Hi Marta, I want us to bid with an autonomous floor sweeper robot. The buyers are city transport authorities and hospital boards who can't staff the night shift and buy by tender. It cleans dry indoor halls and corridors: grit, paper, cups, bottle caps. The tenders score upkeep by the caretakers, so emptying it and cleaning its filter must need no tools, and nobody may lift more than the 25 kg handling limit. Plan for 300 a year.

What it has to do: sweep at least 900 mm wide, reach 1.5 m/s on a clear straight, carry 40 kg of dirt and run four hours on a charge at an average 1,100 W. It must climb a 1 in 12 ramp full, and turn round in a 2.5 m corridor. Everything included, keep it within 1,800 mm long, 1,200 mm wide and 1,500 mm high for the doors and goods lifts, and under 400 kg empty. People will be about, so detecting them and stopping has to reach PL d to ISO 13849-1. They'll also lean on it: allow 500 N by hand on a side. The dust it picks up mustn't come back out into a ward corridor. The docks are already ordered: 48 V system, 58.4 V and 30 A, with two contacts 84 mm apart and 560 mm above the floor, on a sprung arm that reaches 100 mm.

On money: build cost under €15,000, and no more than €150,000 for all tooling. We're a sheet-metal and welding shop with some turning. We can't pay for big steel moulds, and final assembly is two people, so don't give me anything that needs a crane or a third pair of hands.

# The design

**What the brief turns into**

1. **Mass and energy.** I plan on 300 kg empty, so 340 kg full. Four hours at 1,100 W is 4.4 kWh. A 48 V, 100 Ah lithium iron phosphate battery holds 4.8 kWh. It weighs 38 kg, so two people handle it.

2. **The ramp.** 1 in 12 is 4.8°. Slope and 2% rolling resistance ask 340 × 9.81 × (0.083 + 0.02) ≈ 343 N. On a 250 mm wheel that is 43 N·m.

**Turning in a corridor**

3. **One steered, driven wheel in front and two free wheels behind.** With the front wheel at 90° the robot turns about the middle of its rear axle. The farthest point, the bumper's corner, then sweeps a radius of 1,093 mm, a circle of 2.19 m.
   - Steering limited to 45° on the same 796 mm wheelbase would sweep a 1.57 m radius. A half turn in one sweep would need about 2.9 m, so that loses.
   - Two driven wheels with a castor also turn on the spot. They save the steering servo and gears, but need a second 800 W motor, large driver and brake, so the cost aim speaks for the single drive.

4. **Traction.** A bought 800 W hub motor gives 45 N·m rated and 130 N·m peak at 150 rpm, which is 1.96 m/s. Its 8 N·m spring brake is to act ahead of the 20:1 gearbox. That gives 160 N·m at the wheel against the 35 N·m that parking on the ramp asks.

5. **Steering.** I take half the loaded weight, 1.7 kN, on the front wheel. Scrubbing on the spot asks about 0.7 × 1,700 × 0.02 = 24 N·m. The servo, through 25:1 and a 24/96 gear pair, gives 56 N·m.
   - A hard stop at 2.5 m/s² puts 850 N at the floor, 357 mm below the lower steering bearing: 304 N·m. The column there is 40 mm across with a 16 mm bore, so it sees about 50 MPa.
   - The bore carries the traction cable, so the cable twists and doesn't wrap.

**Getting litter off the floor and into something a caretaker can lift**

6. **Two side brushes feed one roller.** The 400 mm brushes reach 1,036 mm across. The 280 × 620 mm roller covers the gap between them. The brushes lean 5° forward and 3° outward, so they touch in front and outside and let the dirt go inside.

7. **The roller throws over its top, to the rear.** A bin ahead of it would stand where the drive wheel swings. The 2,000 rpm motor and a 24/90 belt give 533 rpm and 14 N·m.

8. **Both lifts are alike.** Each has a cross shaft, an 80 mm lever and a self-locking 750 N actuator: 60 N·m. The roller group, about 18 kg, would ask 34 N·m even if all of it hung at the roller's axle, 0.19 m out. Each actuator hangs in a 14 mm slot, so a bump can lift the brushes against their own weight. The roller rises 49 mm for travel and goes down 32 mm as its bristles wear.

9. **Two bins, not one.** 40 kg in one bin breaks the 25 kg limit. Two take 20 kg each and weigh about 4 kg empty, in 2 mm aluminium. They stand on flat scales in a drawer between the rear wheels, on slides with 636 mm travel. The slides fall 2°, so the top gaskets drop 3 mm in the first 90 mm and stop rubbing.

**Keeping the dust in**

10. **Air goes from brush chamber through bins to filter and fan.** The filter lies on the deck over the bins, so a shaker drops its cake back into them. 900 m³/h through 4 m² is 225 m³/h per square metre. The fan blows out through a duct on the tail door, past the electronics. A sponge strip round the deck shuts the electrical bay off from the brushes.

**People around it**

11. **Speed follows what it can see.** Three safety radars look forward and to the corners. The safety relay allows 2 m/s up to 10° of steering, 0.8 m/s up to 40° and 0.24 m/s beyond. Reverse is held to 0.12 m/s, where the tail's safety edge is meant to stop it. That edge covers the middle 640 mm of the tail and misses its corners, which can pin someone. Each corner needs an edge wrapped round it. How the chassis holds that edge clear of the drawer, and how the relay reads it, is still to be worked out; the model has no corner edges. The drawer, tail door and brake release have safety switches.

**What a welding shop can build 300 times**

12. **Chassis.** The deck and side walls are 6 mm S235, laser cut, welded and powder coated. The upper frame is 30 × 30 × 3 tube, held by eight screws. A 500 N push in the middle of a lower rail, 967 mm between posts, gives 121 N·m and about 50 MPa. In front each side wall ends in a skid, 20 mm off the floor, against tipping. If it took all of a 500 N push, its 25 × 6 mm neck would see 25 N·m and 167 MPa.

13. **Covers.** The nine outer covers are vacuum formed from 4 mm ABS and routed. Injection moulds for panels this size don't fit €150,000. Forming thins the sheet and leaves no bosses, so the covers get bonded steel lugs, spacer posts and hoops behind their edges. Only five small pieces with bosses or ledges are injection moulded.

14. **Turned and bought parts.** Shafts and axles are C45; wheel rims and bearing housings are aluminium 6061. Motors, actuators, slides, brushes, sensors and latches are bought.

**Cables**

- 48 V runs through an 80 A fuse and two contactors to six motor drivers. A converter feeds 24 V.
- Most cables that pass the deck do so in split, sealed grommets. The tail door's leads hang beside its hinge, so opening the door twists them.
- The dock line has its own 40 A fuse and diode beside the battery.

**Building it**

1. Weld and coat the chassis and upper frame, the chassis on a raised trolley.
2. Fit flaps, stub axles and rear wheels, then both lifts.
3. Fit the roller's drive arm, the steering head and fork, then the side brush arms.
4. Fit drawer, bumper, filter and fan.
5. Fit drivers, upper frame and electronics, and test them uncovered from a workshop supply, as the battery comes later.
6. Hang the covers, then the mast and lidar.
7. Put in belt and battery from the right and close that side.
8. Slide the roller in from the left; add side brushes and doors.

**Looking after it**

- Bins: two wing latches, a look at the scales, then lift each by its bar.
- Filter: one wing latch and four hand screws; springs lift the frame.
- Roller: out to the left after four hand screws. The side door's slotted latch needs a screwdriver.
- Battery and belt: behind the right side shell, six screws from outside. This is workshop work.

**Check against the brief**

- Size: met, 1,579 × 1,036 × 1,320 mm over safety edges, brushes and lidar, within 1,800 × 1,200 × 1,500.
- Mass under 400 kg: about 300 kg estimated; to be weighed.
- Sweeping width of 900 mm: met. The bristles span 1,036 mm; as the brushes lean, they touch over more than 950 mm once lowered 3 mm into the floor. Speed: met on a straight, 1.96 m/s against 1.5.
- Grit, paper, cups and caps: not shown. The brush chamber's front edge is 70 mm up, lower than many cups are wide, so pick-up must be tested and the edge raised if cups jam.
- 40 kg of dirt: the slides are rated 90 kg a pair against just under 63 kg of drawer, scales, bins and dirt; met for evenly spread grit. Below its inlet each bin holds about 15.5 litres, or 20 kg of grit at 1.3 kg a litre. Paper and cups fill the bins long before they weigh that much.
- 25 kg lift: 24 kg with even filling. Nothing forces the bins to fill evenly, so to be tested. So each bin stands on a battery-powered scale, with its display on the drawer's side. It is read with the drawer out, as the gaskets press on a shut bin. If it shows over 24.5 kg, dirt must be scooped out before anyone lifts that bin.
- Tool-free emptying and filter cleaning: met, by wing latches and hand screws alone.
- Four hours: 4.8 / 1.1 = 4.4 h when new; to be tested, and ageing will eat that margin. At 80% capacity it runs 3.5 h and misses the four. Must a worn battery still do them? That takes about 115 Ah, where the model has 100.
- Ramp: to be tested, for grip and for mass. It asks 43 N·m against 45 N·m rated, so a heavier build, or one that sweeps on the way up, leans on the 130 N·m peak.
- Turning in 2.5 m: met for room, 2.19 m. That leaves about 155 mm to each wall, where the radars may hold it to a 0.12 m/s creep.
- PL d: missed at the tail's corners while they have no safety edge, and that holds up the release. The radars and the safety relay are rated for it; the whole function is to be assessed. Stopping from 2 m/s in 0.8 m rests on one braked wheel and is to be tested. With the spring brake alone, one failure would leave nothing to stop the robot, so the traction driver brakes first and the relay watches it. If the wheel falls 0.1 s behind, the spring brake closes. That adds 0.2 m, and 1.0 m still lies within the 1.5 m that the radars see. The front radar's face sits 0.08 m behind the safety edge, so the 0.42 m left gives radars and relay 0.2 s to react; their response times must be checked against that. At every start the driver tries the shut spring brake with 110 N·m, as a hard stop asks 850 × 0.125 = 106. Down the ramp it asks 35 more, 141, over that trial and the motor's 130 peak, so the speed allowed there has to be worked out before release. From creep both brake at once, as the safety edges leave no travel for waiting.
- 500 N on a side: the rail holds; the covers are to be tested, and the posts' 6 mm feet still have to be worked out for a push at roof height. On its three wheels alone the empty robot would tip when someone pushes high up. Its weight, half of it in front, lies 178 mm inside the tipping line and holds 300 × 9.81 × 0.178 = 524 N·m; 500 N at the lidar asks 500 × 0.894 × 1.32 = 590 across that line. With the skids it leans 6° and then stands on a skid and a rear wheel. Its weight lies 344 mm inside their line. The lean takes 55 mm of that, if the centre of mass is 0.5 m up, and the rest holds 300 × 9.81 × 0.289 = 850 N·m against 500 × 0.992 × 1.32 = 655. So a steady push holds by the sum; a sudden shove needs a tipping test.
   - The crest of a 1 in 12 ramp comes up 247 × 549 / 796 / 12 = 14 mm under a skid when crossed squarely, and 19 mm when crossed 15° askew. The 1 mm left must also take the tyres' squash and wear, so the angle allowed has to be worked out. The computer is to hold the robot to it; that rule isn't in the model yet.
- Dust in the exhaust: to be tested. The panel filter has no filter class yet; one fit for wards must be chosen first.
- Assembly by two without a crane: to be tested. The battery is 19 kg a head, but the deck alone weighs about 50 kg, so it is slid onto a raised trolley and the chassis is built up there. The finished robot drives off down a 1 in 12 ramp.
- 300 a year: not shown. Two people must finish more than one robot each working day, so the assembly hours have to be added up.
- Dock: met for 58.4 V, 30 A, 560 mm height and 84 mm spacing. The tail's edge stands 74 mm behind the contacts, within the arm's 100 mm.
- €15,000 and €150,000: not costed; parts and tools must be priced before we bid. The single drive wheel, formed covers and laser-cut frame serve them.

The safety edges give 20 mm after switching and the stop from 0.15 m/s needs an estimated 19 mm, too close for a trapped leg. So creep and reverse are held to 0.12 m/s: with the usual 1.2 on top, 19 × 0.12 / 0.15 × 1.2 = 18 mm. That is close to the 20 and rests on the estimate, so both stops must be measured with full bins, on the ramp too.

A weak spot I accept: reversing is slow. Another stays open: one front wheel must pull two free 200 mm wheels over any sharp sill, so the sill height has to be found by test, and it must stay under the skids' 20 mm. The buyers must tell us their highest sill.

design.py (build123d, millimetres) builds the pieces and their assembly, and ends with product, the parts list, where each made piece names the folder of its shop programs. Its other words: bodies: what moves as one, the first standing still; joins: how the copies of a body hold; joints: a tree, each at 0 in the pose drawn; stops: copies that meet at the end of a range; loops: pins that close a linkage; couples: gears, screws, belts and cables; rolls: how it runs on the floor; cables: drawn only; order: each copy with the way it comes from, and how far; show: about six seconds of the product at work; along: threaded on before the wire is fixed; carries: the load of its use; yearly: how many are made in a year; spec: the ratings, loads, sizes and flows of such a product; drives: what moves each axis; tools: tool points with their payload. Part 1 of 6:

FILE: design.py
"""Autonomous floor sweeper. x: to the robot's left, y: rearward from the nose, z: up from the floor."""
import math
from functools import cache

from build123d import *


LOW = (Align.CENTER, Align.CENTER, Align.MIN)
HIGH = (Align.CENTER, Align.CENTER, Align.MAX)
CUT, KEEP = Mode.SUBTRACT, Mode.INTERSECT
SIDES = (1, -1)  # left, right
CLEAR = {3: 3.4, 4: 4.5, 5: 5.5, 6: 6.6, 8: 9, 10: 11}  # clearance holes; tapped holes are drawn at the thread's size

# ---- Body: plan rows are (height, nose, half width, tail). The right side mirrors the left and the tail is flat
WALL, FRONT_WALL, REAR_WALL, RIM_WALL, INSET_WALL = 3.7, 3.4, 3.9, 3.5, 4  # what 4 mm ABS thins to in each tool
HALF, BOW_R, CORNER_R, HEEL_R = 446, 1100, 160, 110
TAIL, REAR_LAND = 1456, 1419
MOULDED, DRAFT, NOTCH_R, GLUE = 3, 1, 0.8, 0.12  # wall, draft and inside radius of the mouldings, and a glue line
LOWER_ROWS = [(140, 12, HALF, TAIL), (420, 1, HALF, TAIL), (780, 20, HALF, TAIL)]
UPPER_ROWS = [(490, 2, HALF, 1502), (710, 34, 445, 1500), (930, 92, 431, 1474), (1160, 196, 403, 1436)]
SEAM_X, SEAM_GAP = 358, 1.0  # the lower shell is parted on the front panel's seam
BELT = [(0, 515), (724, 649), (1510, 752)]  # y, z of the line between the lower and the upper covers
HEM_Z, SILL_LINE = 162, 268  # lower edge of the shell at the nose and along the sides
ARCH = [(140, HEM_Z), (284, 243), (500, SILL_LINE)]
CREASE_TOP = [(375, 250), (565, 399), (826, 502), (1140, 565), (1500, 630)]
CREASE_FOOT = [(480, 250), (660, 376), (890, 452), (1155, 497), (1500, 556)]
CREASE_DEEP = 14
LAMP_X, LAMP_Z, LAMP_Y, LAMP_POCKET_R, LAMP_DRAFT = 298, 358, 88, 39, 10
LAMP_D, LAMP_HOLE, LAMP_THREAD = 70, 57, 56
PLATE_W, PLATE_H, PLATE_R, PLATE_Z, PLATE_Y, PLATE_THICK = 246, 186, 22, 286, 42, 3
RECESS_Y, RECESS_W, RECESS_Z = 115, 222, (676, 846)  # back wall of the camera recess
RECESS_DRAFT, RECESS_SILL, RECESS_R = 11, 37, 10
RECESS_SCREW, CAMERA_Z, CAMERA_WINDOW = (0, 720), 776, (158, 82)
CAMERA_X, CAMERA_Y, CAMERA_SPLAY, CAMERA_DIP, CAMERA = 36, 97, 24, 12, (62, 72, 20)
PANEL_SCREW_X, PANEL_SCREW_Z, PANEL_POST, DIMPLE_D, PANEL_HOLE = 175, 564, 85, 19, 8
BROW_DROP, BROW_W, BROW_DEEP, BROW_END = 14, 3, 0.4, 0.02  # the seam line under the front panel's top edge; it stops this share short of each side
TEAR_DEEP, EYE_D = 20, 12
# teardrop pockets: y and z of the camera, x of the flank there, and the outline about the camera from front to rear
TEARS = [(380, 774, 443, [(-182, 6), (-165, 34), (-95, 46), (-20, 40), (22, 26), (38, 0), (22, -26), (-20, -40), (-95, -44), (-165, -26)]),
         (1112, 932, 431, [(-62, 0), (-48, 26), (-15, 40), (25, 47), (80, 28), (138, 5), (80, -24), (25, -45), (-15, -40), (-48, -26)])]
BUTTON_AT, BUTTON_W, BUTTON_H, BUTTON_R, BUTTON_X, BUTTON_DEEP = (1320, 927), 96, 122, 16, 400, 40
BUTTON_Z, BUTTON_HOLE = (962, 920, 885), 22.3
SONAR_D, SONAR_Z, SONAR_HOLE = 24, 373, 20
SONAR_Y = (150, 785, 1392)
TAIL_T, TAIL_SCREW_Z, CONTACT_Z, CONTACT_BOLT = 4, (520, 700), 560, 85  # tail panel and charging contacts
JAMB_X, TAIL_HINGE_Z, TAIL_LATCH_Z = -289, (560, 660), 610  # the tail panel is the filter's door, hinged on a jamb
ISOLATOR_AT, REAR_SONAR, REAR_EYE_Z = (-325, 610), (200, 510), 495
LOOP_Y, LOOP_Z, LOOP_LANES = 1378, 720, ((9, 18), (-1, 13), (-1, 21))  # the door's leads rise at LOOP_Y, and hang beside and ahead of its hinge
REAR_SCREWS = ((800, 160), (1060, 120))  # height, and length of its post
VENT_Z, VENT_L, VENT_W, VENT_MAT = 900, 120, 8, (430, 110, 10)  # vents of the electronics bay, and the filter mat behind them
LOW_HEEL, LOW_HEEL_POST = (1390, 305), 96.5  # two screws hold the heel of each side shell: y, z of the lower
HIGH_HEEL_Z, HIGH_HEEL_TURN, HIGH_HEEL_POST = 612, 22, 70  # the upper sits this many degrees round the heel

# ---- Roof, in its sloping plane: rows are (height, nose, half width in front, half width behind, tail, corner, heel)
ROOF_Z, ROOF_SLOPE = 973, 6.7
ROOF = Plane((0, 0, ROOF_Z), (1, 0, 0), (0, -math.sin(math.radians(ROOF_SLOPE)), math.cos(math.radians(ROOF_SLOPE))))
STRIP_H, STRIP_W = 12, 10
RIM_H, RIM_R = 77, 30
RIM_ROWS = [(STRIP_H / 2, 114, 424, 407, 1452, CORNER_R, HEEL_R), (RIM_H, 152, 388, 373, 1380, 145, 85)]
INSET_ROW = (RIM_H, 188, 356, 343, 1354, 125, 60)
LEDGE, LEDGE_SLOPE, TAPE_T = 46, 30, 4  # the inset lies in a step of the rim, on hook-and-loop tape
LEDGE_H = RIM_H - INSET_WALL - TAPE_T
PAD = 0.8  # a 1 mm rubber washer under a cover, squeezed
BAR_H = LEDGE_H - RIM_WALL - PAD
CROWN_H = 22
CROWN_ROWS = [(0, 400, 1320, 318, 120), (14, 570, 1262, 225, 100), (CROWN_H, 800, 1170, 110, 60)]  # rise, from, to, half width, corner
ANTENNA_U, ANTENNA_D, ANTENNA_H, ANTENNA_FOOT = 314, 156, 24, 5
MAST_Y, MAST_TOP, MAST_W, MAST_R, MAST_DRAFT = 1040, 1260, 142, 32, 8
MAST_BOLT, MAST_SEAT, MAST_WINDOW, MAST_HOLE, MAST_HOLE_D = 42, 1165, 112, -37, 16
MAST_U = (MAST_Y + (RIM_H + CROWN_H) * math.sin(math.radians(ROOF_SLOPE))) / math.cos(math.radians(ROOF_SLOPE))
LIDAR_D, LIDAR_H, LIDAR_BOLT = 100, 60, 30

# ---- Chassis and upper frame
PLATE_T, SHEET_T, SKIN_T, ARM_T = 6, 3, 2, 6
CLINCH = {4: (5.4, 7.9, 2), 6: (8.7, 11, 4)}  # self-clinching nuts in sheet: hole, body, height
RIVET_NUT = (9, 10.4, 13)  # M6 rivet nuts in tubes: hole, countersunk head, length
WALL_IN = 325
WALL_OUT = WALL_IN + PLATE_T
DECK_Z, DECK_NOSE, DECK_GAP = 470, 1.5, 8  # the deck's edge runs DECK_GAP inside the shell's outer face, and backs it
UNDER = DECK_Z - PLATE_T
DECK_SEAL = 6  # a sponge strip round that edge keeps the brushes' dust out of the electronics bay
TAIL_SEAL, TAIL_SEAL_FROM = (5.5, 425, 1464), 1345  # sponge under the belt hoop: lap over its edge, half width and tail inside; where it starts
BELLY_Z = 60
SKID_Y, SKID_Z = 497, 20  # each side wall ends in front in a skid, which stops the robot from tipping and clears the crest of a ramp
TUBE, TUBE_WALL, TUBE_R = 30, 3, 5
CROSS_TUBES = [(165, UNDER - TUBE / 2), (340, UNDER - TUBE / 2), (960, 85), (1140, 85)]  # y, z
CABLE_HOLES, CABLE_HOLE_D, GROMMET_BORE = [(230, 400), (-230, 400), (270, 225), (-270, 225), (-385, 1160)], 36, 30
# a split insert shuts each grommet round its cables: their diameters, on a circle of WAY_R
CABLE_WAYS = {"Left lift": (5, 7), "Right lift": (9, 5), "Left nose": (4,) * 5, "Right nose": (7, 4, 4, 4, 4, 4, 7), "Tail": (4, 4)}
WAY_R, GROMMET_GRIP, LEAD_HOLE, DECK_LEAD_AT = 9.5, 0.8, 8, (385, 1160)
POST_X, POST_Y = 330, (340, 1307)
FOOT_BOLT = (293, 22)
LOW_RAIL_Z, HIGH_RAIL_Z = 640, 830
RAIL_X = POST_X + TUBE
ROOF_BAR_L = 690
HOOP_W, HOOP_T = 25, 5  # flat hoops that back the edges of the grey covers: plane, and plan row in it
CANT_HOOP = (ROOF.offset(-30), (0, 108, 419, 405, 1442, 164, 106))
BELT_HOOP = (Plane((0, 0, 552), (1, 0, 0), (0, -math.sin(math.radians(8.4)), math.cos(math.radians(8.4)))), (0, 20, 441, 436, 1503, 155, 105))
SILL_RESTS = ((880, 300), (1250, 300))  # y, z
ROOF_SCREW_X = (321, 270)
DECK_LUG_Y, SIDE_LUG_Y, LOW_LUG_Y, HIGH_LUG_Y = (270, 585), (1000, 1260), 440, (500, 1220)
SERVICE_SCREW_H = 25  # the right side shell is screwed on from outside, this far up its lugs: it covers belt, battery and fuses
LUG_W, LUG_H, LUG_HOLE, NOSE_LUG_Y, NOSE_LUG_TURN = 40, 40, 8, 85, 13
BRACKET_Y, BRACKET_HALF, BRACKET_TOP, MOUNT_BOLT = RECESS_Y + FRONT_WALL + GLUE, 200, 850, 135
MOUNT_Y, MOUNT_W, CAMERA_PLUG = BRACKET_Y + SHEET_T, 138, -28
CAMERA_HOLES = ((0, CLEAR[6]), (CAMERA_PLUG, 9))  # a camera's screw, and its plug, which also clocks it

# ---- Bumper
BUMPER_Z, BUMPER_H, BUMPER_T = 150, 20, 6
EDGE_T = 30  # a safety edge switches in 3 and gives 20 more; from 0.12 m/s the robot is to stop in 18
BUMPER_NOSE, BUMPER_WRAP = 3, 70  # inner face at the middle, so that the steel leads the shell; how far round the corner it goes
BUMPER_HALF = HALF - BUMPER_T
STAY_X, STAY_BOLTS, STAY_EDGE, WEB_W = 170, ((105, 420), (215, 345)), 20, 30
TOW_EYE, TOW_EYE_D = (100, 250), 30  # in each stay
RADAR, RADAR_Y, RADAR_BOLT = (120, 90, 32), 82, 40  # the safety radar looks through the front plate; y of its back
CORNER_RADAR, CORNER_LOOK = (380, 158), 60  # one more looks through each corner of the shell: x, y of its back; degrees outward
TAIL_BAR, TAIL_BAR_Z, TAIL_LEAD_X = (640, 60, 20), 282, 340  # a tube on the drawer carries the tail's safety edge out past the handles

# ---- Steered drive wheel
FRONT_Y, FRONT_D, FRONT_W, HUB_D, HUB_BOLT = 262, 250, 80, 200, 31
HUB_W, SHIM_T, DROP_OUT, RELEASE_D = 100, 1, 20, 14  # shims are picked to fill the welded fork; the brake's hand release
RELEASE_L, RELEASE_T, RELEASE_SWITCH_R, RELEASE_GAP = 80, 5, 66, 2  # its lever lies over a safety switch while the brake is free to close
FORK_T, CROWN_T, FORK_GAP, FORK_W, FORK_TOP = 8, 12, HUB_W + 2 * SHIM_T, 96, 304
STEER_RANGE = 90
HOUSING_Z, HOUSING_TOP, HOUSING_D, HOUSING_FLANGE, HOUSING_BOLT = 350, 480, 84, 130, 54
LOW_BEARING, TOP_BEARING = (40, 68, 15), (35, 62, 14)  # 6008 and 6007
GEAR_MODULE, GEAR_TEETH, PINION_TEETH, BACKLASH = 2, 96, 24, 0.15
GEAR_Z, GEAR_W, GEAR_BORE, GEAR_HUB_TOP = 490, 20, 30, 512
PINION_X, PINION_Z, PINION_TOP = -GEAR_MODULE * (GEAR_TEETH + PINION_TEETH) / 2, 476, 511
SERVO_W, SERVO_L, SERVO_PILOT, SERVO_BOLT, SERVO_SHAFT = 60, 170, 50, 35, 14  # 60 mm planetary gearbox flange
SERVO_PLUGS = (15, 40)  # from its end: the driver's lead, and the safety encoder's
STOP_R, STOP_ANGLE, STOP_PIN, STOP_D = 80, 101.5, (8, 35), 16  # the pin meets a stop 3 degrees past each end of the range
COLUMN_BORE, COLUMN_PILOT, COLUMN_TOP = 16, 40, 523
COLUMN_WAYS, COLUMN_HOLE = ((2.7, 9), (-5.2, 4)), 24  # x and diameter of the cables in the column, and the hole for their grommet
GEAR_COVER_R, GEAR_COVER_H, GEAR_COVER_RIM = (108, 48), 65, 22  # the gears run greased under a cover
GEAR_COVER_WALL, GEAR_COVER_DRAFT = 2.8, 3

# ---- Rear wheels
REAR_Y, REAR_D, REAR_W, REAR_X, RIM_D = 1058, 200, 68, 364, 150
WHEEL_BEARING, HUB_X, HUB_L, DISH = (25, 52, 15), 358, 47, (108, 128)  # 6205
STUB_FLANGE, STUB_PILOT, STUB_BOLT = 80, 30, 31
HUB_WASHER_D, WHEEL_ARCH_R = 56, 116
TYRE_STRETCH = 0.975  # a tyre's bore before it is pressed on
RIB_D, RIB_Z = 160, (21, 45)  # a rib round the rim keys the tyre; from the tyre's inner face
SEAT_GRIP, JOURNAL_GRIP, JOURNAL_PLAY = 0.016, 0.01, 0.01  # N7 seats in aluminium, k6 and g6 journals; each ring is also shouldered or clamped

# ---- Side doors and wheel surrounds
DOOR_X, DOOR_FRONT, DOOR_SEAM, DOOR_LOW, DOOR_TOP = 428, 392, 866, 80, 266
DOOR_CHAMFER, DOOR_FLANGE = (95, 97), 16
SURROUND_REAR = (1200, 1362)  # its rear edge, below and above
HINGE_Z, HINGE_H, HINGE_W, HINGE_T, HINGE_BOLT, DOOR_OPEN = (118, 238), 32, 22, 2.5, (15, 9), 100
DOOR_OUT, DOOR_PAD = DOOR_X + SKIN_T, 3
HINGE_X, KEEPER_Y, KEEPER_X = DOOR_OUT + 5, DOOR_FRONT + 8, DOOR_OUT - SHEET_T - 0.8 * DOOR_PAD
LATCH_AT, LATCH_D = (455, 252), 12
DOOR_GRIP, TAIL_GRIP, BIN_GRIP, CAM_T, CAM_W = 14, 15, 26, 3, 16
CAM_RAMP, DOOR_DRAW, TAIL_DRAW, BIN_DRAW = 15, 1.5, 3.2, 4  # the cams' ramps, and how far they draw the doors and the drawer shut

# ---- Lifts: both cross shafts are alike
PIVOT_Y, BRUSH_PIVOT_Z, ROLLER_PIVOT_Z = 480, 176, 235
BRUSH_RANGE, ROLLER_RANGE = (-5, 10), (-10, 14)  # degrees down, to follow the bristles as they wear; degrees up for travel
FLOAT = 14  # each actuator hangs in a slot this long, so the floor can lift the brushes and the roller by over 30
SHAFT_D, SHAFT_FLATS, BUSH_D, BOSS_R = 20, 15, 25, 20
ARM_X = 349
LEVER_X, LEVER_L, LEVER_T, LEVER_BOSS, LEVER_PIN = 140, 80, 12, 20, 5
ACTUATOR_Y, ACTUATOR_Z, EYE_W = PIVOT_Y - LEVER_L, 438, 15
CLEVIS = EYE_W + 1
ACTUATOR_X = LEVER_X - LEVER_T / 2 - CLEVIS / 2

# ---- Side brushes
BRUSH_D, BRUSH_DISC, BRUSH_H, BRUSH_DROP, TUFTS = 400, 214, 100, 30, 60
BRUSH_NOD, BRUSH_LEAN = 5, 3  # forward and outward: the bristles touch in front and outside, and let go of the dirt inside
SEAT_AT, SEAT_W, GEARBOX, GEARBOX_BOLT = (325, -211, -8), 84, (66, 96, 60), (20, 29)  # the gearbox's seat, from the arm's pivot
ARM_BAND, ARM_JOG, JOG_Y, ARM_BEND = (2, 40), 24, (-90, -150), 10
BRUSH_SHAFT, DRIVE_PIN, DRIVE_PIN_R = 15, (6, 16), 34

ROLLER_Y, ROLLER_D, ROLLER_L, CORE_D, CORE_BORE = 670, 280, 620, 96, 76
ROLLER_Z, DRIVER_PIN = ROLLER_D / 2, (8, 90)
ROLLER_BEARING, CARRIER_LIP, CARRIER_BOLT, DRIVER_X, DRIVER_PIN_X = (20, 47, 14), 41, 37, 268, 300  # 6204
MOTOR_AT, MOTOR_W, MOTOR_PILOT, MOTOR_BOLT, MOTOR_SHAFT = (501, 351), 80, 70, 45, 19  # 80 mm servo flange
MOTOR_ROOM, HOOD_LAND = 116, 4  # the wall's opening clears the motor wherever the belt sets it; a land stays for the hood's weld
BELT_PITCH, BELT_W, BELT_X, PULLEY_TEETH = 5, 15, 371, (24, 90)  # HTD 835-5M-15
GUARD_R, GUARD_LOW, GUARD_H, GUARD_BOLTS = (80, 31), 7, 60, [(100, 0), (210, 0)]  # from the roller's axis toward the motor's
HOOD_FRONT, HOOD_R, HOOD_Z, HOOD_TURN, CHAMBER_REAR, CHAMBER_LOW = 503, 158, 184, 70, 835, 70
OPENING_R, INLET_W, INLET_Z = 148, 250, (265, 414)  # each bin has an inlet; its top is level with the hood's end
COVER_Y, COVER_NOSE, COVER_TOP, COVER_BOLTS = (508, 850), 482, 300, ((494, 120), (828, 125), (800, 246))  # all three lie under the sill
STRIP_Z, FLAP_Z, FLAP_GAP, CLAMP_W, SKIRT_SET = 74, 84, 3, 20, 8  # the side skirts can be let down by SKIRT_SET as they wear
FINGER_PITCH, FINGER_SLIT = 80, 3  # the front flap is slit, so that litter passes it
VANE_Y, VANE_LOW = 735, (345, 262)  # vanes steer the whole width of the throw into the inlets: where they start; their foot in front and behind
LIP_Z, LIP_T, LIP_TIP = 112, (6, 3), (772, 35)  # a rubber lip hands what falls short back to the roller: its screws, root and tip, y and z of the tip
SKIRT_BOLTS, FLAP_BOLTS = (552, 679, 806), (-280, -140, 0, 140, 280)

# ---- Two bins that lift out of a drawer (all welded aluminium sheet)
BIN_X, BIN_HALF, BIN_R = 148, 145, 3
PAN_Z, SCALE, SCALE_Y = 124, (250, 340, 25), 1070  # the drawer's floor, and the flat scale on it under each bin
SCALE_SHOW, SCALE_SHOW_AT = (70, 36, 16), (1180, 300)  # the scale's display, outside on the drawer's side
SCALE_LEAD = (SCALE_SHOW_AT[0], PAN_Z + SCALE[2] / 2)
BIN_Y, BIN_Z, BIN_FOOT, BIN_TAIL = (845, 1445), (PAN_Z + SCALE[2], UNDER - 7), (861, 240), (1255, 290)
BIN_MOUTH_Y, BIN_BAR, BIN_BAR_AT = (905, 1322), (20, 2), (1120, 440)
SLIDE, SLIDE_STAGE, SLIDE_AT, SLIDE_BOLTS = (600, 54, 19), 318, (846, 383), (40, 300, 520)  # two stages, 636 in all
SLIDE_FALL = 2  # degrees: the drawer sinks as it comes out, which parts the bins' gaskets from the deck
SLIDE_SHIM = (30, 3)  # each slide screw has six 0.5 leaves on each side of the wall; moved across, they take up 3 either way
SLIDE_X = WALL_IN - SLIDE_SHIM[1]
DRAWER_HALF, DRAWER_Y, DRAWER_TAIL = SLIDE_X - SLIDE[2], (841, TAIL - TAIL_T), (1262, 287)
DRAWER_Z, DRAWER_LIP, DRAWER_TOP = PAN_Z - SKIN_T, 180, 420
HANDLE_Z, HANDLE_L, HANDLE_ROOM, BIN_LATCH = 350, 120, 45, (343, 425)
SWITCH, SWITCH_AT, SWITCH_BOLT = (26, 36, 13), (1423, 363), 11  # the drawer's interlock on the right wall, and the contacts of its safety edge on the left
TAIL_SWITCH_Z = 646  # the tail door guards the fan, and has the same interlock above its latch

# ---- Filter, fan and exhaust
GASKET_T, GASKET_SET, GASKET_W, SEAL_W = 10, 7, 16, 10  # soft EPDM sponge, 5 kPa when squeezed to GASKET_SET
FILTER_Y, FILTER, FILTER_LAND = 1160, (500, 360, 78), 22
FILTER_POST, FILTER_THREAD = FILTER[2] + 2 * GASKET_SET, 22
FILTER_SPRING = (1.6, 20, 12, 135)  # wire, outside, coils, free length: the four lift the frame when its hand screws are slackened
FRAME_Z, FRAME_SIZE, FILTER_BOLT = DECK_Z + FILTER_POST, (560, 390), (265, 80)
SHAKER_AT, SHAKER_HOLE, SHAKER_BAR, BUFFER_Y, BUFFER = (-150, 38), (-170, -110), (40, 300), 135, (12, 20, 4)  # buffer: hole, flange, thick
HOOD_H, HOOD_WALL, HOOD_DRAFT, FAN_INLET, FAN_BOLT = 85, 4.2, 8, 140, 85
FAN_H, FAN_REACH, FAN_MOUTH, MOUTH_H = 80, 175, (176, 68), 43
DUCT_Y, DUCT_Z = FILTER_Y + FAN_REACH + GASKET_SET, FRAME_Z + SHEET_T + HOOD_H + MOUTH_H
DUCT_H, DUCT_HALF, DUCT_KNEE, EXHAUST, EXHAUST_SLOTS, EXHAUST_PITCH = 96, (110, 200), 1425, (76, 8), 31, 12.5

# ---- Battery and electrics
BATTERY, BATTERY_Y = (640, 330, 133), 780  # it slides out to the right, under the lower rail
BATTERY_PLAY, STOP_PLATE, GUIDE_X = 2, (120, 30), 220
TONGUE, BATTERY_FOOT, BATTERY_BOLT = (20, 100), (40, 240), (24, 100)  # a tongue at its far end, a foot with two hand screws at the near one
SHELF_Y, SHELF_Z = (560, 980), HIGH_RAIL_Z + SHEET_T
SHELF_BOLT_Y = (600, 940)
BOARD, BOARD_AT, BOARD_BOLT, BOARD_LIFT = (150, 90, 1.6), (40, 640), (70, 40), 12
BOARD_CORNER, STANDOFF_D, BOARD_PLUGS = 3, 4.2, [(18 * k, y) for y in (-36, 36) for k in range(-3, 4)] + [(60, 14)]
SOCKET_H, SOCKET_PITCH = 8, (16, 26)
TERMINAL_Y, TERMINAL_Z, TERMINAL_H = (-135, -95, 95, 135), 95, 12  # plus, data, charge port and minus, on the battery's near end
# bought boxes: size, number of sockets, and x, y, z of each copy
MODULES = {"Main driver": ((110, 130, 55), 5, [(235, 515, DECK_Z), (115, 515, DECK_Z)]),
           "Small driver": ((80, 52, 32), 4, [(x, y, DECK_Z) for x in (10, -80) for y in (462, 552)]),
           "Contactor": ((68, 50, 70), 4, [(-305, 552, DECK_Z), (-233, 552, DECK_Z)]),
           "Precharge resistor": ((40, 50, 30), 2, [(-162, 552, DECK_Z)]),
           "Fuse holder": ((70, 36, 32), 3, [(-390, 505, DECK_Z)]),
           "Busbar": ((170, 28, 30), 9, [(-225, 468, DECK_Z)]),
           "Charge fuse": ((70, 36, 32), 2, [(-380, 995, DECK_Z)]),
           "Computer": ((214, 150, 62), 13, [(150, 850, SHELF_Z)]),
           "Converter": ((100, 130, 40), 6, [(-220, 670, SHELF_Z)]),
           "Router": ((130, 90, 30), 4, [(-120, 880, SHELF_Z)]),
           "Sounder": ((60, 60, 30), 1, [(-260, 900, SHELF_Z)]),
           "Safety relay": ((180, 60, 75), 18, [(228, 700, SHELF_Z)])}


# ======================================================================== drawing aids
def sind(a):
    return math.sin(math.radians(a))


def cosd(a):
    return math.cos(math.radians(a))


def tand(a):
    return math.tan(math.radians(a))


def around(r, count, start=0, centre=(0, 0)):
    return [(centre[0] + r * cosd(start + k * 360 / count), centre[1] + r * sind(start + k * 360 / count)) for k in range(count)]


def swung(point, pivot, angle):
    """A point of the side view, turned about a pivot."""
    v = Vector(*pivot) + (Vector(*point) - Vector(*pivot)).rotate(Axis.Z, angle)
    return v.X, v.Y


def outline(points, r=0, mode=Mode.ADD):
    """A polygon with round corners, into the open sketch."""
    face = Face(Wire.make_polygon(points))
    add(face.fillet_2d(r, face.vertices()) if r else face, mode=mode)


def holes(points, d):
    with Locations(*points):
        Circle(d / 2, mode=CUT)


def slot(a, b, width, mode=CUT):
    SlotCenterPoint(((a[0] + b[0]) / 2, (a[1] + b[1]) / 2), b, width, mode=mode)


def web(a, ra, b, rb):
    """Two circles and the web between their tangents, into the open sketch."""
    a, b = Vector(*a), Vector(*b)
    ways = [(b - a).normalized().rotate(Axis.Z, s * math.degrees(math.acos((ra - rb) / (b - a).length))) for s in SIDES]
    along, arc, line = (b - a).normalized(), Edge.make_three_point_arc, Edge.make_line
    add(Face(Wire([arc(a + ways[0] * ra, a - along * ra, a + ways[1] * ra), line(a + ways[1] * ra, b + ways[1] * rb),
                   arc(b + ways[1] * rb, b + along * rb, b + ways[0] * rb), line(b + ways[0] * rb, a + ways[0] * ra)])))


def folded(points, t, r):
    """The section of a bent sheet: one face runs through points, the metal lies to its left, and r is the inside radius."""
    points = [Vector(*p) for p in points]
    ways = [(b - a).normalized() for a, b in zip(points, points[1:])]
    left = [w.rotate(Axis.Z, 90) for w in [ways[0], *ways, ways[-1]]]
    other = [p + (u + v) * (t / (1 + u.dot(v))) for p, u, v in zip(points, left, left[1:])]
    face = Face(Wire.make_polygon(points + other[::-1]))
    for k in range(1, len(points) - 1):
        inner, outer = (other[k], points[k]) if ways[k - 1].cross(ways[k]).Z > 0 else (points[k], other[k])
        for corner, radius in ((inner, r), (outer, r + t)):
            face = face.fillet_2d(radius, [face.vertices().sort_by_distance(corner)[0]])
    return face


def steps(z, *lengths, edge=0.5, bore=False):
    """r, z of stepped diameters from z on, each (diameter, z of its end). Corners that stand out are chamfered."""
    way, points = 1 if bore else -1, []
    for k, (d, end) in enumerate(lengths):
        before, after = (edge if not 0 <= n < len(lengths) else min(edge, max((lengths[n][0] - d) * way / 4, 0)) for n in (k - 1, k + 1))
        points += [(d / 2 + way * before, z)] * bool(before) + [(d / 2, z + before), (d / 2, end - after)] + [(d / 2 + way * after, end)] * bool(after)
        z = end
    return points


def turned(outside, bore=None):
    """Revolves a profile about Z, into the open part."""
    bore = bore or [(0, outside[0][1]), (0, outside[-1][1])]
    revolve(Plane.XZ * Face(Wire.make_polygon(outside + bore[::-1])), Axis.Z)


def notches(part):
    """The sharp inside corners of a moulding."""
    def sharp(edge):
        ways = [face.normal_at(edge @ 0.5) for face in part.faces() if any(edge.is_same(e) for e in face.edges())]
        return ways[0].get_angle(ways[-1]) > 45 and part.is_inside(edge @ 0.5 + (ways[0] - ways[-1]) * 0.3)
    return part.edges().filter_by(sharp)


def disc(d, z0, z1, mode=Mode.ADD):
    with Locations((0, 0, z0)):
        Cylinder(d / 2, z1 - z0, align=LOW, mode=mode)


def drilled(points, d, z0, z1):
    with Locations(*points):
        disc(d, z0, z1, CUT)


def tapped_end(d, z, way, depth):
    """A blind tapped hole in a shaft's end at z, going in along way; the tap drill goes on and leaves its point."""
    core = (d - PITCH[d]) / 2 + (d == 8) * 0.025
    section = [(0, 0), (d / 2, 0), (d / 2, depth), (core, depth), (core, depth + 4), (0, depth + 4 + core / tand(59))]
    revolve(Plane.XZ * Face(Wire.make_polygon([(r, z + way * v) for r, v in section])), Axis.Z, mode=CUT)


def key_seat(d, key, z):
    """The shaft's keyway for a DIN 6885 A key (width, height, length) centred at z, toward +X."""
    with BuildSketch(Plane.YZ.offset(d / 2 - KEY_DEPTH[key[0]][0])) as seat:
        with Locations((0, z)):
            SlotOverall(key[2], key[0], rotation=90)
    extrude(seat.sketch, key[1], mode=CUT)


def keyway(d, key, z0, z1):
    """The hub's keyway to DIN 6885, toward +X."""
    with Locations((0, 0, z0)):
        Box(d / 2 + KEY_DEPTH[key[0]][1], key[0] + 0.04, z1 - z0, align=(Align.MIN, Align.CENTER, Align.MIN), mode=CUT)


PITCH = {3: 0.5, 4: 0.7, 5: 0.8, 6: 1, 8: 1.25}
KEY_DEPTH = {5: (3, 2.3), 6: (3.5, 2.8), 8: (4, 3.3)}  # in the shaft, in the hub
BRUSH_KEY, PINION_KEY, ROLLER_KEY, GEAR_KEY = (5, 5, 16), (5, 5, 25), (6, 6, 14), (8, 7, 28)


# ======================================================================== the skin
def plan(nose, front, rear, tail, corner=CORNER_R, heel=HEEL_R, bow=BOW_R):
    """The body seen from above: a bowed nose, round corners, straight sides and a flat tail."""
    turn = math.degrees(math.asin((front - corner) / (bow - corner)))
    a, b = Vector(front - corner, nose + bow - (bow - corner) * cosd(turn)), Vector(rear - heel, tail - heel)
    side = 90 + math.degrees(math.atan2(a.X - b.X, b.Y - a.Y) + math.asin((corner - heel) / (b - a).length))
    on = lambda centre, r, angle: centre + Vector(r * sind(angle), -r * cosd(angle))
    left = [on(a, corner, t) for t in (turn, (turn + side) / 2, side)] + [on(b, heel, t) for t in (side, side / 2 + 90, 180)]
    right = [Vector(-p.X, p.Y) for p in left[::-1]]
    arc, line = Edge.make_three_point_arc, Edge.make_line
    return Face(Wire([arc(right[5], (0, nose), left[0]), arc(*left[:3]), line(*left[2:4]), arc(*left[3:]), line(left[5], right[0]), arc(*right[:3]),
                      line(*right[2:4]), arc(*right[3:])]))


def inside(row, wall, nose=1.0, side=1.0, tail=1.0):
    """The plan of a roof row, one wall further in; the factors allow for the lean of each face."""
    h, y0, front, rear, y1, corner, heel = row
    return Pos(0, 0, h) * plan(y0 + wall * nose, front - wall * side, rear - wall * side, y1 - wall * tail, corner - wall, heel - wall, BOW_R - wall)


@cache
def skin(upper, wall=0.0):
    """The outer body of the upper or the lower covers, or the room one wall inside it."""
    rows = UPPER_ROWS if upper else LOWER_ROWS
    sections = []
    for k, (z, nose, half, tail) in enumerate(rows):
        a, b = rows[max(k - 1, 0)], rows[min(k + 1, len(rows) - 1)]
        lean = [math.hypot(1, (b[i] - a[i]) / (b[0] - a[0])) for i in (1, 2, 3)]
        sections.append(inside((z, nose, half, half, tail, CORNER_R, HEEL_R), wall, *lean))
    with BuildPart() as body:
        loft(sections)
    return body.part


def belt_z(y):
    """Height of the belt line at y."""
    arc = Edge.make_three_point_arc(*BELT)
    return arc.arc_center.Y + math.sqrt(arc.radius ** 2 - (y - arc.arc_center.X) ** 2)


def skin_y(upper, x, z, way=1):
    """y of the nose (way 1) or the tail (way -1) at x, z."""
    return way * min(way * p.Y for p, _ in skin(upper).find_intersection_points(Axis((x, 700, z), (0, -way, 0))))


def roof_z(y, h=0.0):
    """Height at y of the plane that lies h above the middle of the light strip."""
    return ROOF_Z + y * tand(ROOF_SLOPE) + h / cosd(ROOF_SLOPE)


def roof_bar_u(y):
    """Where, in the roof's plane, the roof bar lies that stands on the posts at y."""
    return (y + (BAR_H - TUBE) * sind(ROOF_SLOPE)) / cosd(ROOF_SLOPE)


def crease(wall):
    """The swept step in the lower side."""
    with BuildPart() as step:
        for x, line in ((HALF - CREASE_DEEP, CREASE_FOOT),
                        (HALF + CREASE_DEEP / 4, [(y + (y - v) / 4, z + (z - w) / 4) for (y, z), (v, w) in zip(CREASE_TOP, CREASE_FOOT)])):
            with BuildSketch(Plane.YZ.offset(x - wall)):
                with BuildLine():
                    Spline(*line)
                    Polyline(line[-1], (line[-1][0], line[0][1] - 40), (line[0][0] - 30, line[0][1] - 40), line[0])
                make_face()
        loft(ruled=True)
        extrude(step.faces().sort_by(Axis.X)[-1], 20)
    return step.part


def teardrop(y, z, x, points, wall):
    """A conical pocket in the flank with a flat seat for a camera."""
    seat, mouth = EYE_D / 2 + 4, 1.4
    with BuildPart() as pocket:
        for depth in (TEAR_DEEP, -TEAR_DEEP / 2):
            ring = []
            for p in map(Vector, points):
                slope = math.atan2(1.5 * TEAR_DEEP, mouth * p.length - seat)
                ring.append(p.normalized() * ((seat if depth > 0 else mouth * p.length) + wall * math.tan(slope / 2)) + Vector(y, z))
            with BuildSketch(Plane.YZ.offset(x - depth - wall)):
                add(Face(Wire([Edge.make_spline(ring, periodic=True, parameters=list(range(len(ring) + 1)))])))
        loft(ruled=True)
    return pocket.part


def lamp_pocket(side, wall):
    with BuildPart() as pocket:
        with Locations(Plane((side * LAMP_X, LAMP_Y + wall, LAMP_Z), z_dir=(0, -1, 0))):
            r = LAMP_POCKET_R + wall * tand(45 - LAMP_DRAFT / 2)
            Cone(r, r + 100 * tand(LAMP_DRAFT), 100, align=LOW)
        fillet(pocket.edges().filter_by(GeomType.CIRCLE).sort_by(Axis.Y)[-1], 3.5 + wall)
    return pocket.part


def recess(wall):
    """The camera recess; its sill slopes down, so that the cameras see the floor."""
    grow = lambda draft, depth: depth * tand(draft) + wall / cosd(draft)
    with BuildPart() as pocket:
        for depth in (-wall, RECESS_Y + 10):
            low, high = RECESS_Z[0] - grow(RECESS_SILL, depth), RECESS_Z[1] + grow(RECESS_DRAFT, depth)
            with BuildSketch(Plane.XZ.offset(depth - RECESS_Y)):
                with Locations((0, (low + high) / 2)):
                    Rectangle(RECESS_W + 2 * grow(RECESS_DRAFT, depth), high - low)
        loft(ruled=True)
        fillet(pocket.edges().filter_by(lambda e: e.center().Y > 0), RECESS_R + wall)
    return pocket.part


def dimple(x, y, z, way, wall):
    """A flat seat for a screw head at y, which opens along way."""
    with BuildPart() as pocket:
        with Locations(Plane((x, y - way * wall, z), z_dir=(0, way, 0))):
            r = DIMPLE_D / 2 + wall * tand(30)
            Cone(r, r + 25 * tand(30), 25, align=LOW)
        fillet(pocket.edges().filter_by(GeomType.CIRCLE).sort_by(SortBy.RADIUS)[0], 2.5 + wall)
    return pocket.part


def blended(body, pocket, r):
    """The body less the pocket, with the pocket's mouth rounded."""
    with BuildPart() as form:
        add(body)
        add(pocket, mode=CUT)
        mouth = [e for e in form.edges(Select.NEW) if e.geom_type == GeomType.BSPLINE and body.shell().distance_to(e @ 0.5) < 0.01]
        fillet(mouth, r)
    return form.part


@cache
def nose_form(wall):
    body = skin(False, wall)
    for side in SIDES:
        body = blended(body, lamp_pocket(side, wall), 7 - wall)
    return body


@cache
def front_form(wall):
    with BuildPart() as form:
        add(blended(skin(True, wall), recess(wall), 9 - wall))
        add([dimple(s * PANEL_SCREW_X, BRACKET_Y - PANEL_POST - PAD - FRONT_WALL, PANEL_SCREW_Z, -1, wall) for s in SIDES], mode=CUT)
    return form.part


@cache
def rear_form(wall):
    with BuildPart() as form:
        add(skin(True, wall))
        add([dimple(s * POST_X, POST_Y[1] + TUBE / 2 + length + REAR_WALL, z, 1, wall) for s in SIDES for z, length in REAR_SCREWS], mode=CUT)
    return form.part


@cache
def side_form(wall):
    with BuildPart() as form:
        add(skin(False, wall))
        add(crease(wall * 1.01), mode=CUT)
    return form.part


@cache
def flank_form(wall):
    with BuildPart() as form:
        add(skin(True, wall))
        add([teardrop(*tear, wall) for tear in TEARS], mode=CUT)
    return form.part


@cache
def rim_form(wall):
    (h0, *low), (h1, *high) = RIM_ROWS
    lean = [math.hypot(1, (high[i] - low[i]) / (h1 - h0)) for i in (0, 1, 3)]
    row = lambda h: (h, *(a + (b - a) * (h - h0) / (h1 - h0) for a, b in zip(low, high)))
    with BuildPart() as form:
        loft([inside(row(h), wall, *lean) for h in (h0 - 15, h1 - wall)], ruled=True)
        fillet(form.edges().group_by(Axis.Z)[-1], RIM_R - wall)
        ease = wall * tand(LEDGE_SLOPE / 2)
        loft([inside((h - wall, *INSET_ROW[1:]), (LEDGE_H + TAPE_T - 0.7 - h) / tand(LEDGE_SLOPE) - ease) for h in (LEDGE_H, RIM_H + 2)], ruled=True, mode=CUT)
        fillet(form.faces().sort_by(Axis.Z)[-1].inner_wires()[0].edges(), 10 - wall)
        fillet(form.faces().filter_by(Axis.Z).sort_by(Axis.Z)[1].edges(), 12 + wall)
    return form.part


@cache
def inset_form(wall):
    top = RIM_H - wall
    with BuildPart() as form:
        for rise, u0, u1, half, r in CROWN_ROWS:
            with BuildSketch(Plane.XY.offset(top + rise)):
                with Locations((0, (u0 + u1) / 2)):
                    RectangleRounded(2 * half, u1 - u0, r)
        loft()
        with Locations((0, TAIL / 2, top)):
            Box(2 * HALF, TAIL, 30, align=HIGH)
    return form.part


# ---- trim lines, each seen along its panel's pull
def belt_edge(upper, way):
    """x, z of three points of the belt line across the nose (way 1) or the tail (way -1)."""
    half, lift = SEAM_X - SEAM_GAP / 2, SEAM_GAP / 2 * (1 if upper else -1)
    return [(x, belt_z(skin_y(True, x, BELT[0 if way > 0 else 2][1], way)) + lift) for x in (-half, 0, half)]


def strip_edge(way):
    """x, z of three points just under the light strip, across the nose (way 1) or the tail (way -1)."""
    points = []
    for x, z in belt_edge(True, way)[::-1]:
        for _ in range(3):
            z = roof_z(skin_y(True, x, z, way), -STRIP_H / 2) - (1.5 if way > 0 else 3)
        points.append((x, z))
    return points


def brow_line():
    """The middle of the groove across the top of the front panel, seen from the front."""
    return Edge.make_three_point_arc(*[(x, z - BROW_DROP) for x, z in strip_edge(1)]).trim(BROW_END, 1 - BROW_END)


@cache
def end_trim(way):
    """Outline of the front panel (way 1) or the rear panel (way -1), between the belt line and the light strip."""
    low, high = belt_edge(True, way), strip_edge(way)
    with BuildSketch() as trim:
        with BuildLine():
            for points in (low, high):
                ThreePointArc(*points) if way > 0 else Line((points[0][0], points[1][1]), (points[2][0], points[1][1]))
            ends = [p if way > 0 else (p[0], row[1][1]) for row in (low, high) for p in (row[0], row[2])]
            Line(ends[1], ends[2])
            Line(ends[3], ends[0])
        make_face()
        if way > 0:
            with Locations(*[(s * PANEL_SCREW_X, PANEL_SCREW_Z) for s in SIDES], RECESS_SCREW):
                Circle(PANEL_HOLE / 2, mode=CUT)
            with Locations((0, CAMERA_Z)):
                RectangleRounded(*CAMERA_WINDOW, 10, mode=CUT)
        else:
            with Locations(*[(s * POST_X, z) for s in SIDES for z, _ in REAR_SCREWS]):
                Circle(PANEL_HOLE / 2, mode=CUT)
            with Locations((0, VENT_Z)), GridLocations(VENT_L + 20, 3 * VENT_W, 3, 4):
                SlotOverall(VENT_L, VENT_W, mode=CUT)
    return trim.sketch


@cache
def nose_trim():
    top = belt_edge(False, 1)
    with BuildSketch() as trim:
        with BuildLine():
            ThreePointArc(*top)
            Polyline(top[2], (top[2][0], HEM_Z), (top[0][0], HEM_Z), top[0])
        make_face()
        with Locations((0, PLATE_Z)):
            RectangleRounded(PLATE_W, PLATE_H, PLATE_R, mode=CUT)
        with Locations(*[(s * LAMP_X, LAMP_Z) for s in SIDES]):
            Circle(LAMP_HOLE / 2, mode=CUT)
    return trim.sketch


@cache
def side_trim():
    belt = [(y, z - SEAM_GAP / 2) for y, z in BELT]
    with BuildSketch() as trim:
        with BuildLine():
            ThreePointArc(*belt)
            Polyline(belt[2], (belt[2][0], SILL_LINE), ARCH[2])
            ThreePointArc(*ARCH)
            Polyline(ARCH[0], (0, HEM_Z), belt[0])
        make_face()
    return trim.sketch


@cache
def flank_trim(buttons):
    belt = [(y, z + SEAM_GAP / 2) for y, z in BELT]
    with BuildSketch() as trim:
        with BuildLine():
            ThreePointArc(*belt)
            Polyline(belt[2], *[(y, roof_z(y, -STRIP_H / 2 - 0.5)) for y in (belt[2][0], 0)], belt[0])
        make_face()
        with Locations(*[tear[:2] for tear in TEARS]):
            Circle(EYE_D / 2, mode=CUT)
        if buttons:
            with Locations(BUTTON_AT):
                RectangleRounded(BUTTON_W, BUTTON_H, BUTTON_R, mode=CUT)
    return trim.sketch


def trimmed(form, trim, plane, amount, wall=WALL):
    """A formed skin of one wall, cut to its trim line."""
    with BuildPart() as panel:
        with BuildSketch(plane):
            add(trim)
        extrude(amount=amount)
        add(form(0.0), mode=KEEP)
        add(form(wall), mode=CUT)
    return panel.part


def mirrored(part):
    with BuildPart() as other:
        add(mirror(part, Plane.YZ, mode=Mode.PRIVATE))
    return other.part


@cache
def make_nose_shell():
    return trimmed(nose_form, nose_trim(), Plane.XZ.offset(10), -250)


@cache
def make_front_panel():
    with BuildPart() as groove:  # its floor is drawn flat
        with BuildSketch(Plane.XZ):
            SlotArc(brow_line(), BROW_W)
        extrude(amount=-300)
        add(skin(True, BROW_DEEP), mode=CUT)
    with BuildPart() as panel:
        add(trimmed(front_form, end_trim(1), Plane.XZ.offset(10), -300, FRONT_WALL))
        add(groove.part, mode=CUT)
    return panel.part


@cache
def make_rear_panel():
    return trimmed(rear_form, end_trim(-1), Plane.XZ.offset(-REAR_LAND), -200, REAR_WALL)


def make_vent_mat():
    width, high, t = VENT_MAT
    with BuildPart() as mat:
        with Locations((0, TAIL, VENT_Z)):
            Box(width, 100, high)
        add(skin(True, REAR_WALL + GLUE), mode=KEEP)
        add(skin(True, REAR_WALL + GLUE + t), mode=CUT)
    return mat.part


@cache
def sonar_seats():
    """A plane on the left side shell at each ultrasonic sensor, looking outward."""
    hits = [max(side_form(0.0).find_intersection_points(Axis((0, y, SONAR_Z), (1, 0, 0))), key=lambda hit: hit[0].X) for y in SONAR_Y]
    return [Plane(point, z_dir=normal) for point, normal in hits]


HEEL_AXIS = Pos(HALF - HEEL_R, TAIL - HEEL_R, HIGH_HEEL_Z) * Rot(0, 0, HIGH_HEEL_TURN)
SIDE_LUG_SEATS = [(y, DECK_Z) for y in DECK_LUG_Y] + [(y, LOW_RAIL_Z) for y in SIDE_LUG_Y]
HEEL_SEATS = [Plane((HALF - CREASE_DEEP, *LOW_HEEL), z_dir=(1, 0, 0)), Plane((HEEL_AXIS * Pos(HEEL_R, 0, 0)).position, z_dir=Plane(HEEL_AXIS).x_dir)]
SERVICE_SEATS = [Plane((HALF, y, z + SERVICE_SCREW_H), z_dir=(1, 0, 0)) for y, z in SIDE_LUG_SEATS]


def side_shell(screw_seats):
    with BuildPart() as shell:
        add(trimmed(side_form, side_trim(), Plane.YZ.offset(SEAM_X), 120))
        for seats, d in ((sonar_seats(), SONAR_HOLE), (screw_seats, PANEL_HOLE)):
            with Locations(*seats):
                Cylinder(d / 2, 20, mode=CUT)
    return shell.part


def make_left_side_shell():
    return side_shell(HEEL_SEATS)


def make_right_side_shell():
    return mirrored(side_shell(HEEL_SEATS + SERVICE_SEATS))


@cache
def make_left_flank():
    return trimmed(flank_form, flank_trim(True), Plane.YZ.offset(SEAM_X + SEAM_GAP / 2), 120)


def make_right_flank():
    return mirrored(trimmed(flank_form, flank_trim(False), Plane.YZ.offset(SEAM_X + SEAM_GAP / 2), 120))


@cache
def rim_trim():
    with BuildSketch() as trim:
        with Locations((0, TAIL / 2)):
            Rectangle(2 * HALF, TAIL + 100)
        add(inside((0, *INSET_ROW[1:]), LEDGE), mode=CUT)
        with Locations(*[(s * x, roof_bar_u(y)) for s in SIDES for x, y in zip(ROOF_SCREW_X, POST_Y)]):
            Circle(PANEL_HOLE / 2, mode=CUT)
    return trim.sketch


@cache
def inset_trim():
    with BuildSketch() as trim:
        add(plan(*INSET_ROW[1:]))
        holes([(0, ANTENNA_U)], 17)
        with Locations((0, MAST_U)):
            RectangleRounded(MAST_WINDOW, MAST_WINDOW + 4, 10, mode=CUT)
    return trim.sketch


def make_roof_rim():
    return trimmed(rim_form, rim_trim(), Plane.XY.offset(STRIP_H / 2 + GLUE), 100, RIM_WALL)


def make_roof_inset():
    return trimmed(inset_form, inset_trim(), Plane.XY.offset(RIM_H - 8), 50, INSET_WALL)


def make_light_strip():
    with BuildPart() as strip:
        row = (-STRIP_H / 2, *RIM_ROWS[0][1:])
        extrude(inside(row, -1.5), STRIP_H, dir=(0, 0, 1))
        extrude(inside(row, STRIP_W - 1.5), STRIP_H, dir=(0, 0, 1), mode=CUT)
    return strip.part


def make_roof_tape():
    with BuildPart() as tape:
        extrude(inside((LEDGE_H, *INSET_ROW[1:]), 9.5), TAPE_T, dir=(0, 0, 1))
        extrude(inside((LEDGE_H, *INSET_ROW[1:]), 19.5), TAPE_T, dir=(0, 0, 1), mode=CUT)
    return tape.part


TAIL_KEEPER_X = POST_X + 10
TAIL_LATCH_X, TAIL_MAGNET_X = TAIL_KEEPER_X - (LATCH_AT[0] - KEEPER_Y), TAIL_KEEPER_X + SWITCH[2] / 2


def tail_sheet(x0, x1, hinge_side):
    """The tail between x0 and x1, with the holes for its hinge leaves, into the open sketch."""
    outline([(x0, DECK_Z), (x1, DECK_Z), (x1, belt_z(TAIL)), (x0, belt_z(TAIL))], 3)
    holes([(JAMB_X + hinge_side * HINGE_BOLT[0], z + s * HINGE_BOLT[1]) for z in TAIL_HINGE_Z for s in SIDES], CLINCH[4][0])


def make_tail_panel():
    """The filter's door. It carries the exhaust, the charging contacts and the rear sensors."""
    with BuildPart() as panel:
        with BuildSketch(Plane.XZ.offset(-TAIL)):
            tail_sheet(JAMB_X + 1, SEAM_X - 2, 1)
            holes([(s * CONTACT_BOLT, CONTACT_Z) for s in SIDES], CLEAR[6])
            holes([(0, CONTACT_Z)], 30)
            holes([(s * REAR_SONAR[0], REAR_SONAR[1]) for s in SIDES], SONAR_HOLE)
            holes([(0, REAR_EYE_Z)], EYE_D + 0.3)
            holes([(TAIL_LATCH_X, TAIL_LATCH_Z)], LATCH_D + 0.3)
            holes([(TAIL_MAGNET_X, TAIL_SWITCH_Z + s * SWITCH_BOLT) for s in SIDES], CLEAR[4])
            with Locations((0, DUCT_Z)), GridLocations(EXHAUST_PITCH, 0, EXHAUST_SLOTS, 1):
                SlotOverall(*EXHAUST, rotation=90, mode=CUT)
        extrude(amount=TAIL_T)
    return panel.part


def make_tail_jamb():
    with BuildPart() as jamb:
        with BuildSketch(Plane.XZ.offset(-TAIL)):
            tail_sheet(2 - SEAM_X, JAMB_X - 1, -1)
            holes([(-POST_X, z) for z in TAIL_SCREW_Z], PANEL_HOLE)
            holes([ISOLATOR_AT], BUTTON_HOLE)
        extrude(amount=TAIL_T)
    return jamb.part


# ======================================================================== fittings of the skin
def lug(upper, at, gap=GLUE):
    """An angle that is screwed down at its origin and holds the cover that lies along its +X."""
    room, seat = skin(upper, WALL + gap), Plane(at)
    rays = [Axis(seat.from_local_coords((0, LUG_W / 2, z)), seat.x_dir) for z in (0, LUG_H)]
    low, high = (max(seat.to_local_coords(p).X for p, _ in room.find_intersection_points(ray)) for ray in rays)
    with BuildPart() as bracket:
        with BuildSketch(Plane.XZ):
            add(folded([(-12, 0), (low, 0), (high, LUG_H)], SHEET_T, SHEET_T))
        extrude(amount=LUG_W / 2, both=True)
        Hole(LUG_HOLE / 2)
    return bracket.part


def make_side_lug():
    return lug(False, Pos(RAIL_X, SIDE_LUG_Y[0], LOW_RAIL_Z))


def make_service_lug():
    """It stays on the frame, and has a nut for a screw from outside."""
    with BuildPart() as bracket:
        add(lug(False, Pos(RAIL_X, SIDE_LUG_Y[0], LOW_RAIL_Z), 0))
        with Locations(Plane((HALF - WALL - RAIL_X, 0, SERVICE_SCREW_H), z_dir=(1, 0, 0))):
            Hole(CLINCH[6][0] / 2, SHEET_T)
    return bracket.part


HEEL_TAB_R = HEEL_R - WALL - PAD - HIGH_HEEL_POST

def make_heel_tab():
    """Laps the end of the lower rail, and turns with the heel to carry the upper post. Drawn about the heel's axis."""
    x, way = RAIL_X + TUBE / 2 + SHEET_T - HALF + HEEL_R, Vector(cosd(HIGH_HEEL_TURN), sind(HIGH_HEEL_TURN))
    knee, end = (x, (HEEL_TAB_R - x * way.X) / way.Y), way * HEEL_TAB_R + way.rotate(Axis.Z, 90) * 14
    with BuildPart() as tab:
        with BuildSketch():
            add(folded([(x, POST_Y[1] - TUBE / 2 - TAIL + HEEL_R), knee, end], SHEET_T, 4))
        extrude(amount=14, both=True)
        with Locations(Plane(way * HEEL_TAB_R, z_dir=way)):
            Hole(CLINCH[6][0] / 2, SHEET_T)
    return tab.part


def make_lower_flank_lug():
    return lug(True, Pos(RAIL_X, LOW_LUG_Y, LOW_RAIL_Z))


def make_upper_flank_lug():
    return lug(True, Pos(POST_X, HIGH_LUG_Y[0], HIGH_RAIL_Z))


def make_nose_lug():
    return lug(False, Pos(0, NOSE_LUG_Y, DECK_Z) * Rot(0, 0, -90))


def window(grow):
    with BuildSketch() as shape:
        with Locations((0, PLATE_Z)):
            RectangleRounded(PLATE_W + 2 * grow, PLATE_H + 2 * grow, PLATE_R + grow)
    return Plane.XZ * shape.sketch


def make_plate_bezel():
    """The black frame behind the nose's window; the front plate lies on its ledge."""
    with BuildPart() as bezel:
        extrude(window(11), -PLATE_Y)
        add(skin(False, WALL + GLUE + MOULDED), mode=CUT)
        extrude(window(MOULDED), -PLATE_Y - PLATE_THICK - MOULDED, taper=DRAFT)
        add(skin(False, WALL + GLUE), mode=KEEP)
        extrude(window(0), -PLATE_Y - PLATE_THICK, taper=DRAFT, mode=CUT)
        extrude(window(-10), -2 * PLATE_Y, mode=CUT)
        fillet(notches(bezel.part), NOTCH_R)
    return bezel.part


def make_front_plate():
    with BuildPart() as plate:
        extrude(Pos(0, PLATE_Y, 0) * window(-1.5), -PLATE_THICK)
    return plate.part


def button_window(grow):
    with BuildSketch(Plane.YZ.offset(BUTTON_X + BUTTON_DEEP)) as shape:
        with Locations(BUTTON_AT):
            RectangleRounded(BUTTON_W + 2 * grow, BUTTON_H + 2 * grow, BUTTON_R + grow)
    return shape.sketch


def make_button_pocket():
    with BuildPart() as pocket:
        extrude(button_window(9), -BUTTON_DEEP)
        add(skin(True, WALL + GLUE + MOULDED), mode=CUT)
        extrude(button_window(MOULDED), -BUTTON_DEEP - MOULDED, taper=DRAFT)
        add(skin(True, WALL + GLUE), mode=KEEP)
        extrude(button_window(0), -BUTTON_DEEP, taper=DRAFT, mode=CUT)
        fillet(notches(pocket.part), NOTCH_R)
        with BuildSketch(Plane.YZ.offset(BUTTON_X)):
            with Locations(*[(BUTTON_AT[0], z) for z in BUTTON_Z]):
                Circle(BUTTON_HOLE / 2)  # IEC 60947-5-1 D22 panel hole
        extrude(amount=-MOULDED, mode=CUT)
    return pocket.part


def camera_seat(side):
    """The face that a depth camera sits on, looking outward and down."""
    look = Vector(side * sind(CAMERA_SPLAY) * cosd(CAMERA_DIP), -cosd(CAMERA_SPLAY) * cosd(CAMERA_DIP), -sind(CAMERA_DIP))
    return Plane((side * CAMERA_X, CAMERA_Y, CAMERA_Z), x_dir=(cosd(CAMERA_SPLAY), side * sind(CAMERA_SPLAY), 0), z_dir=look)
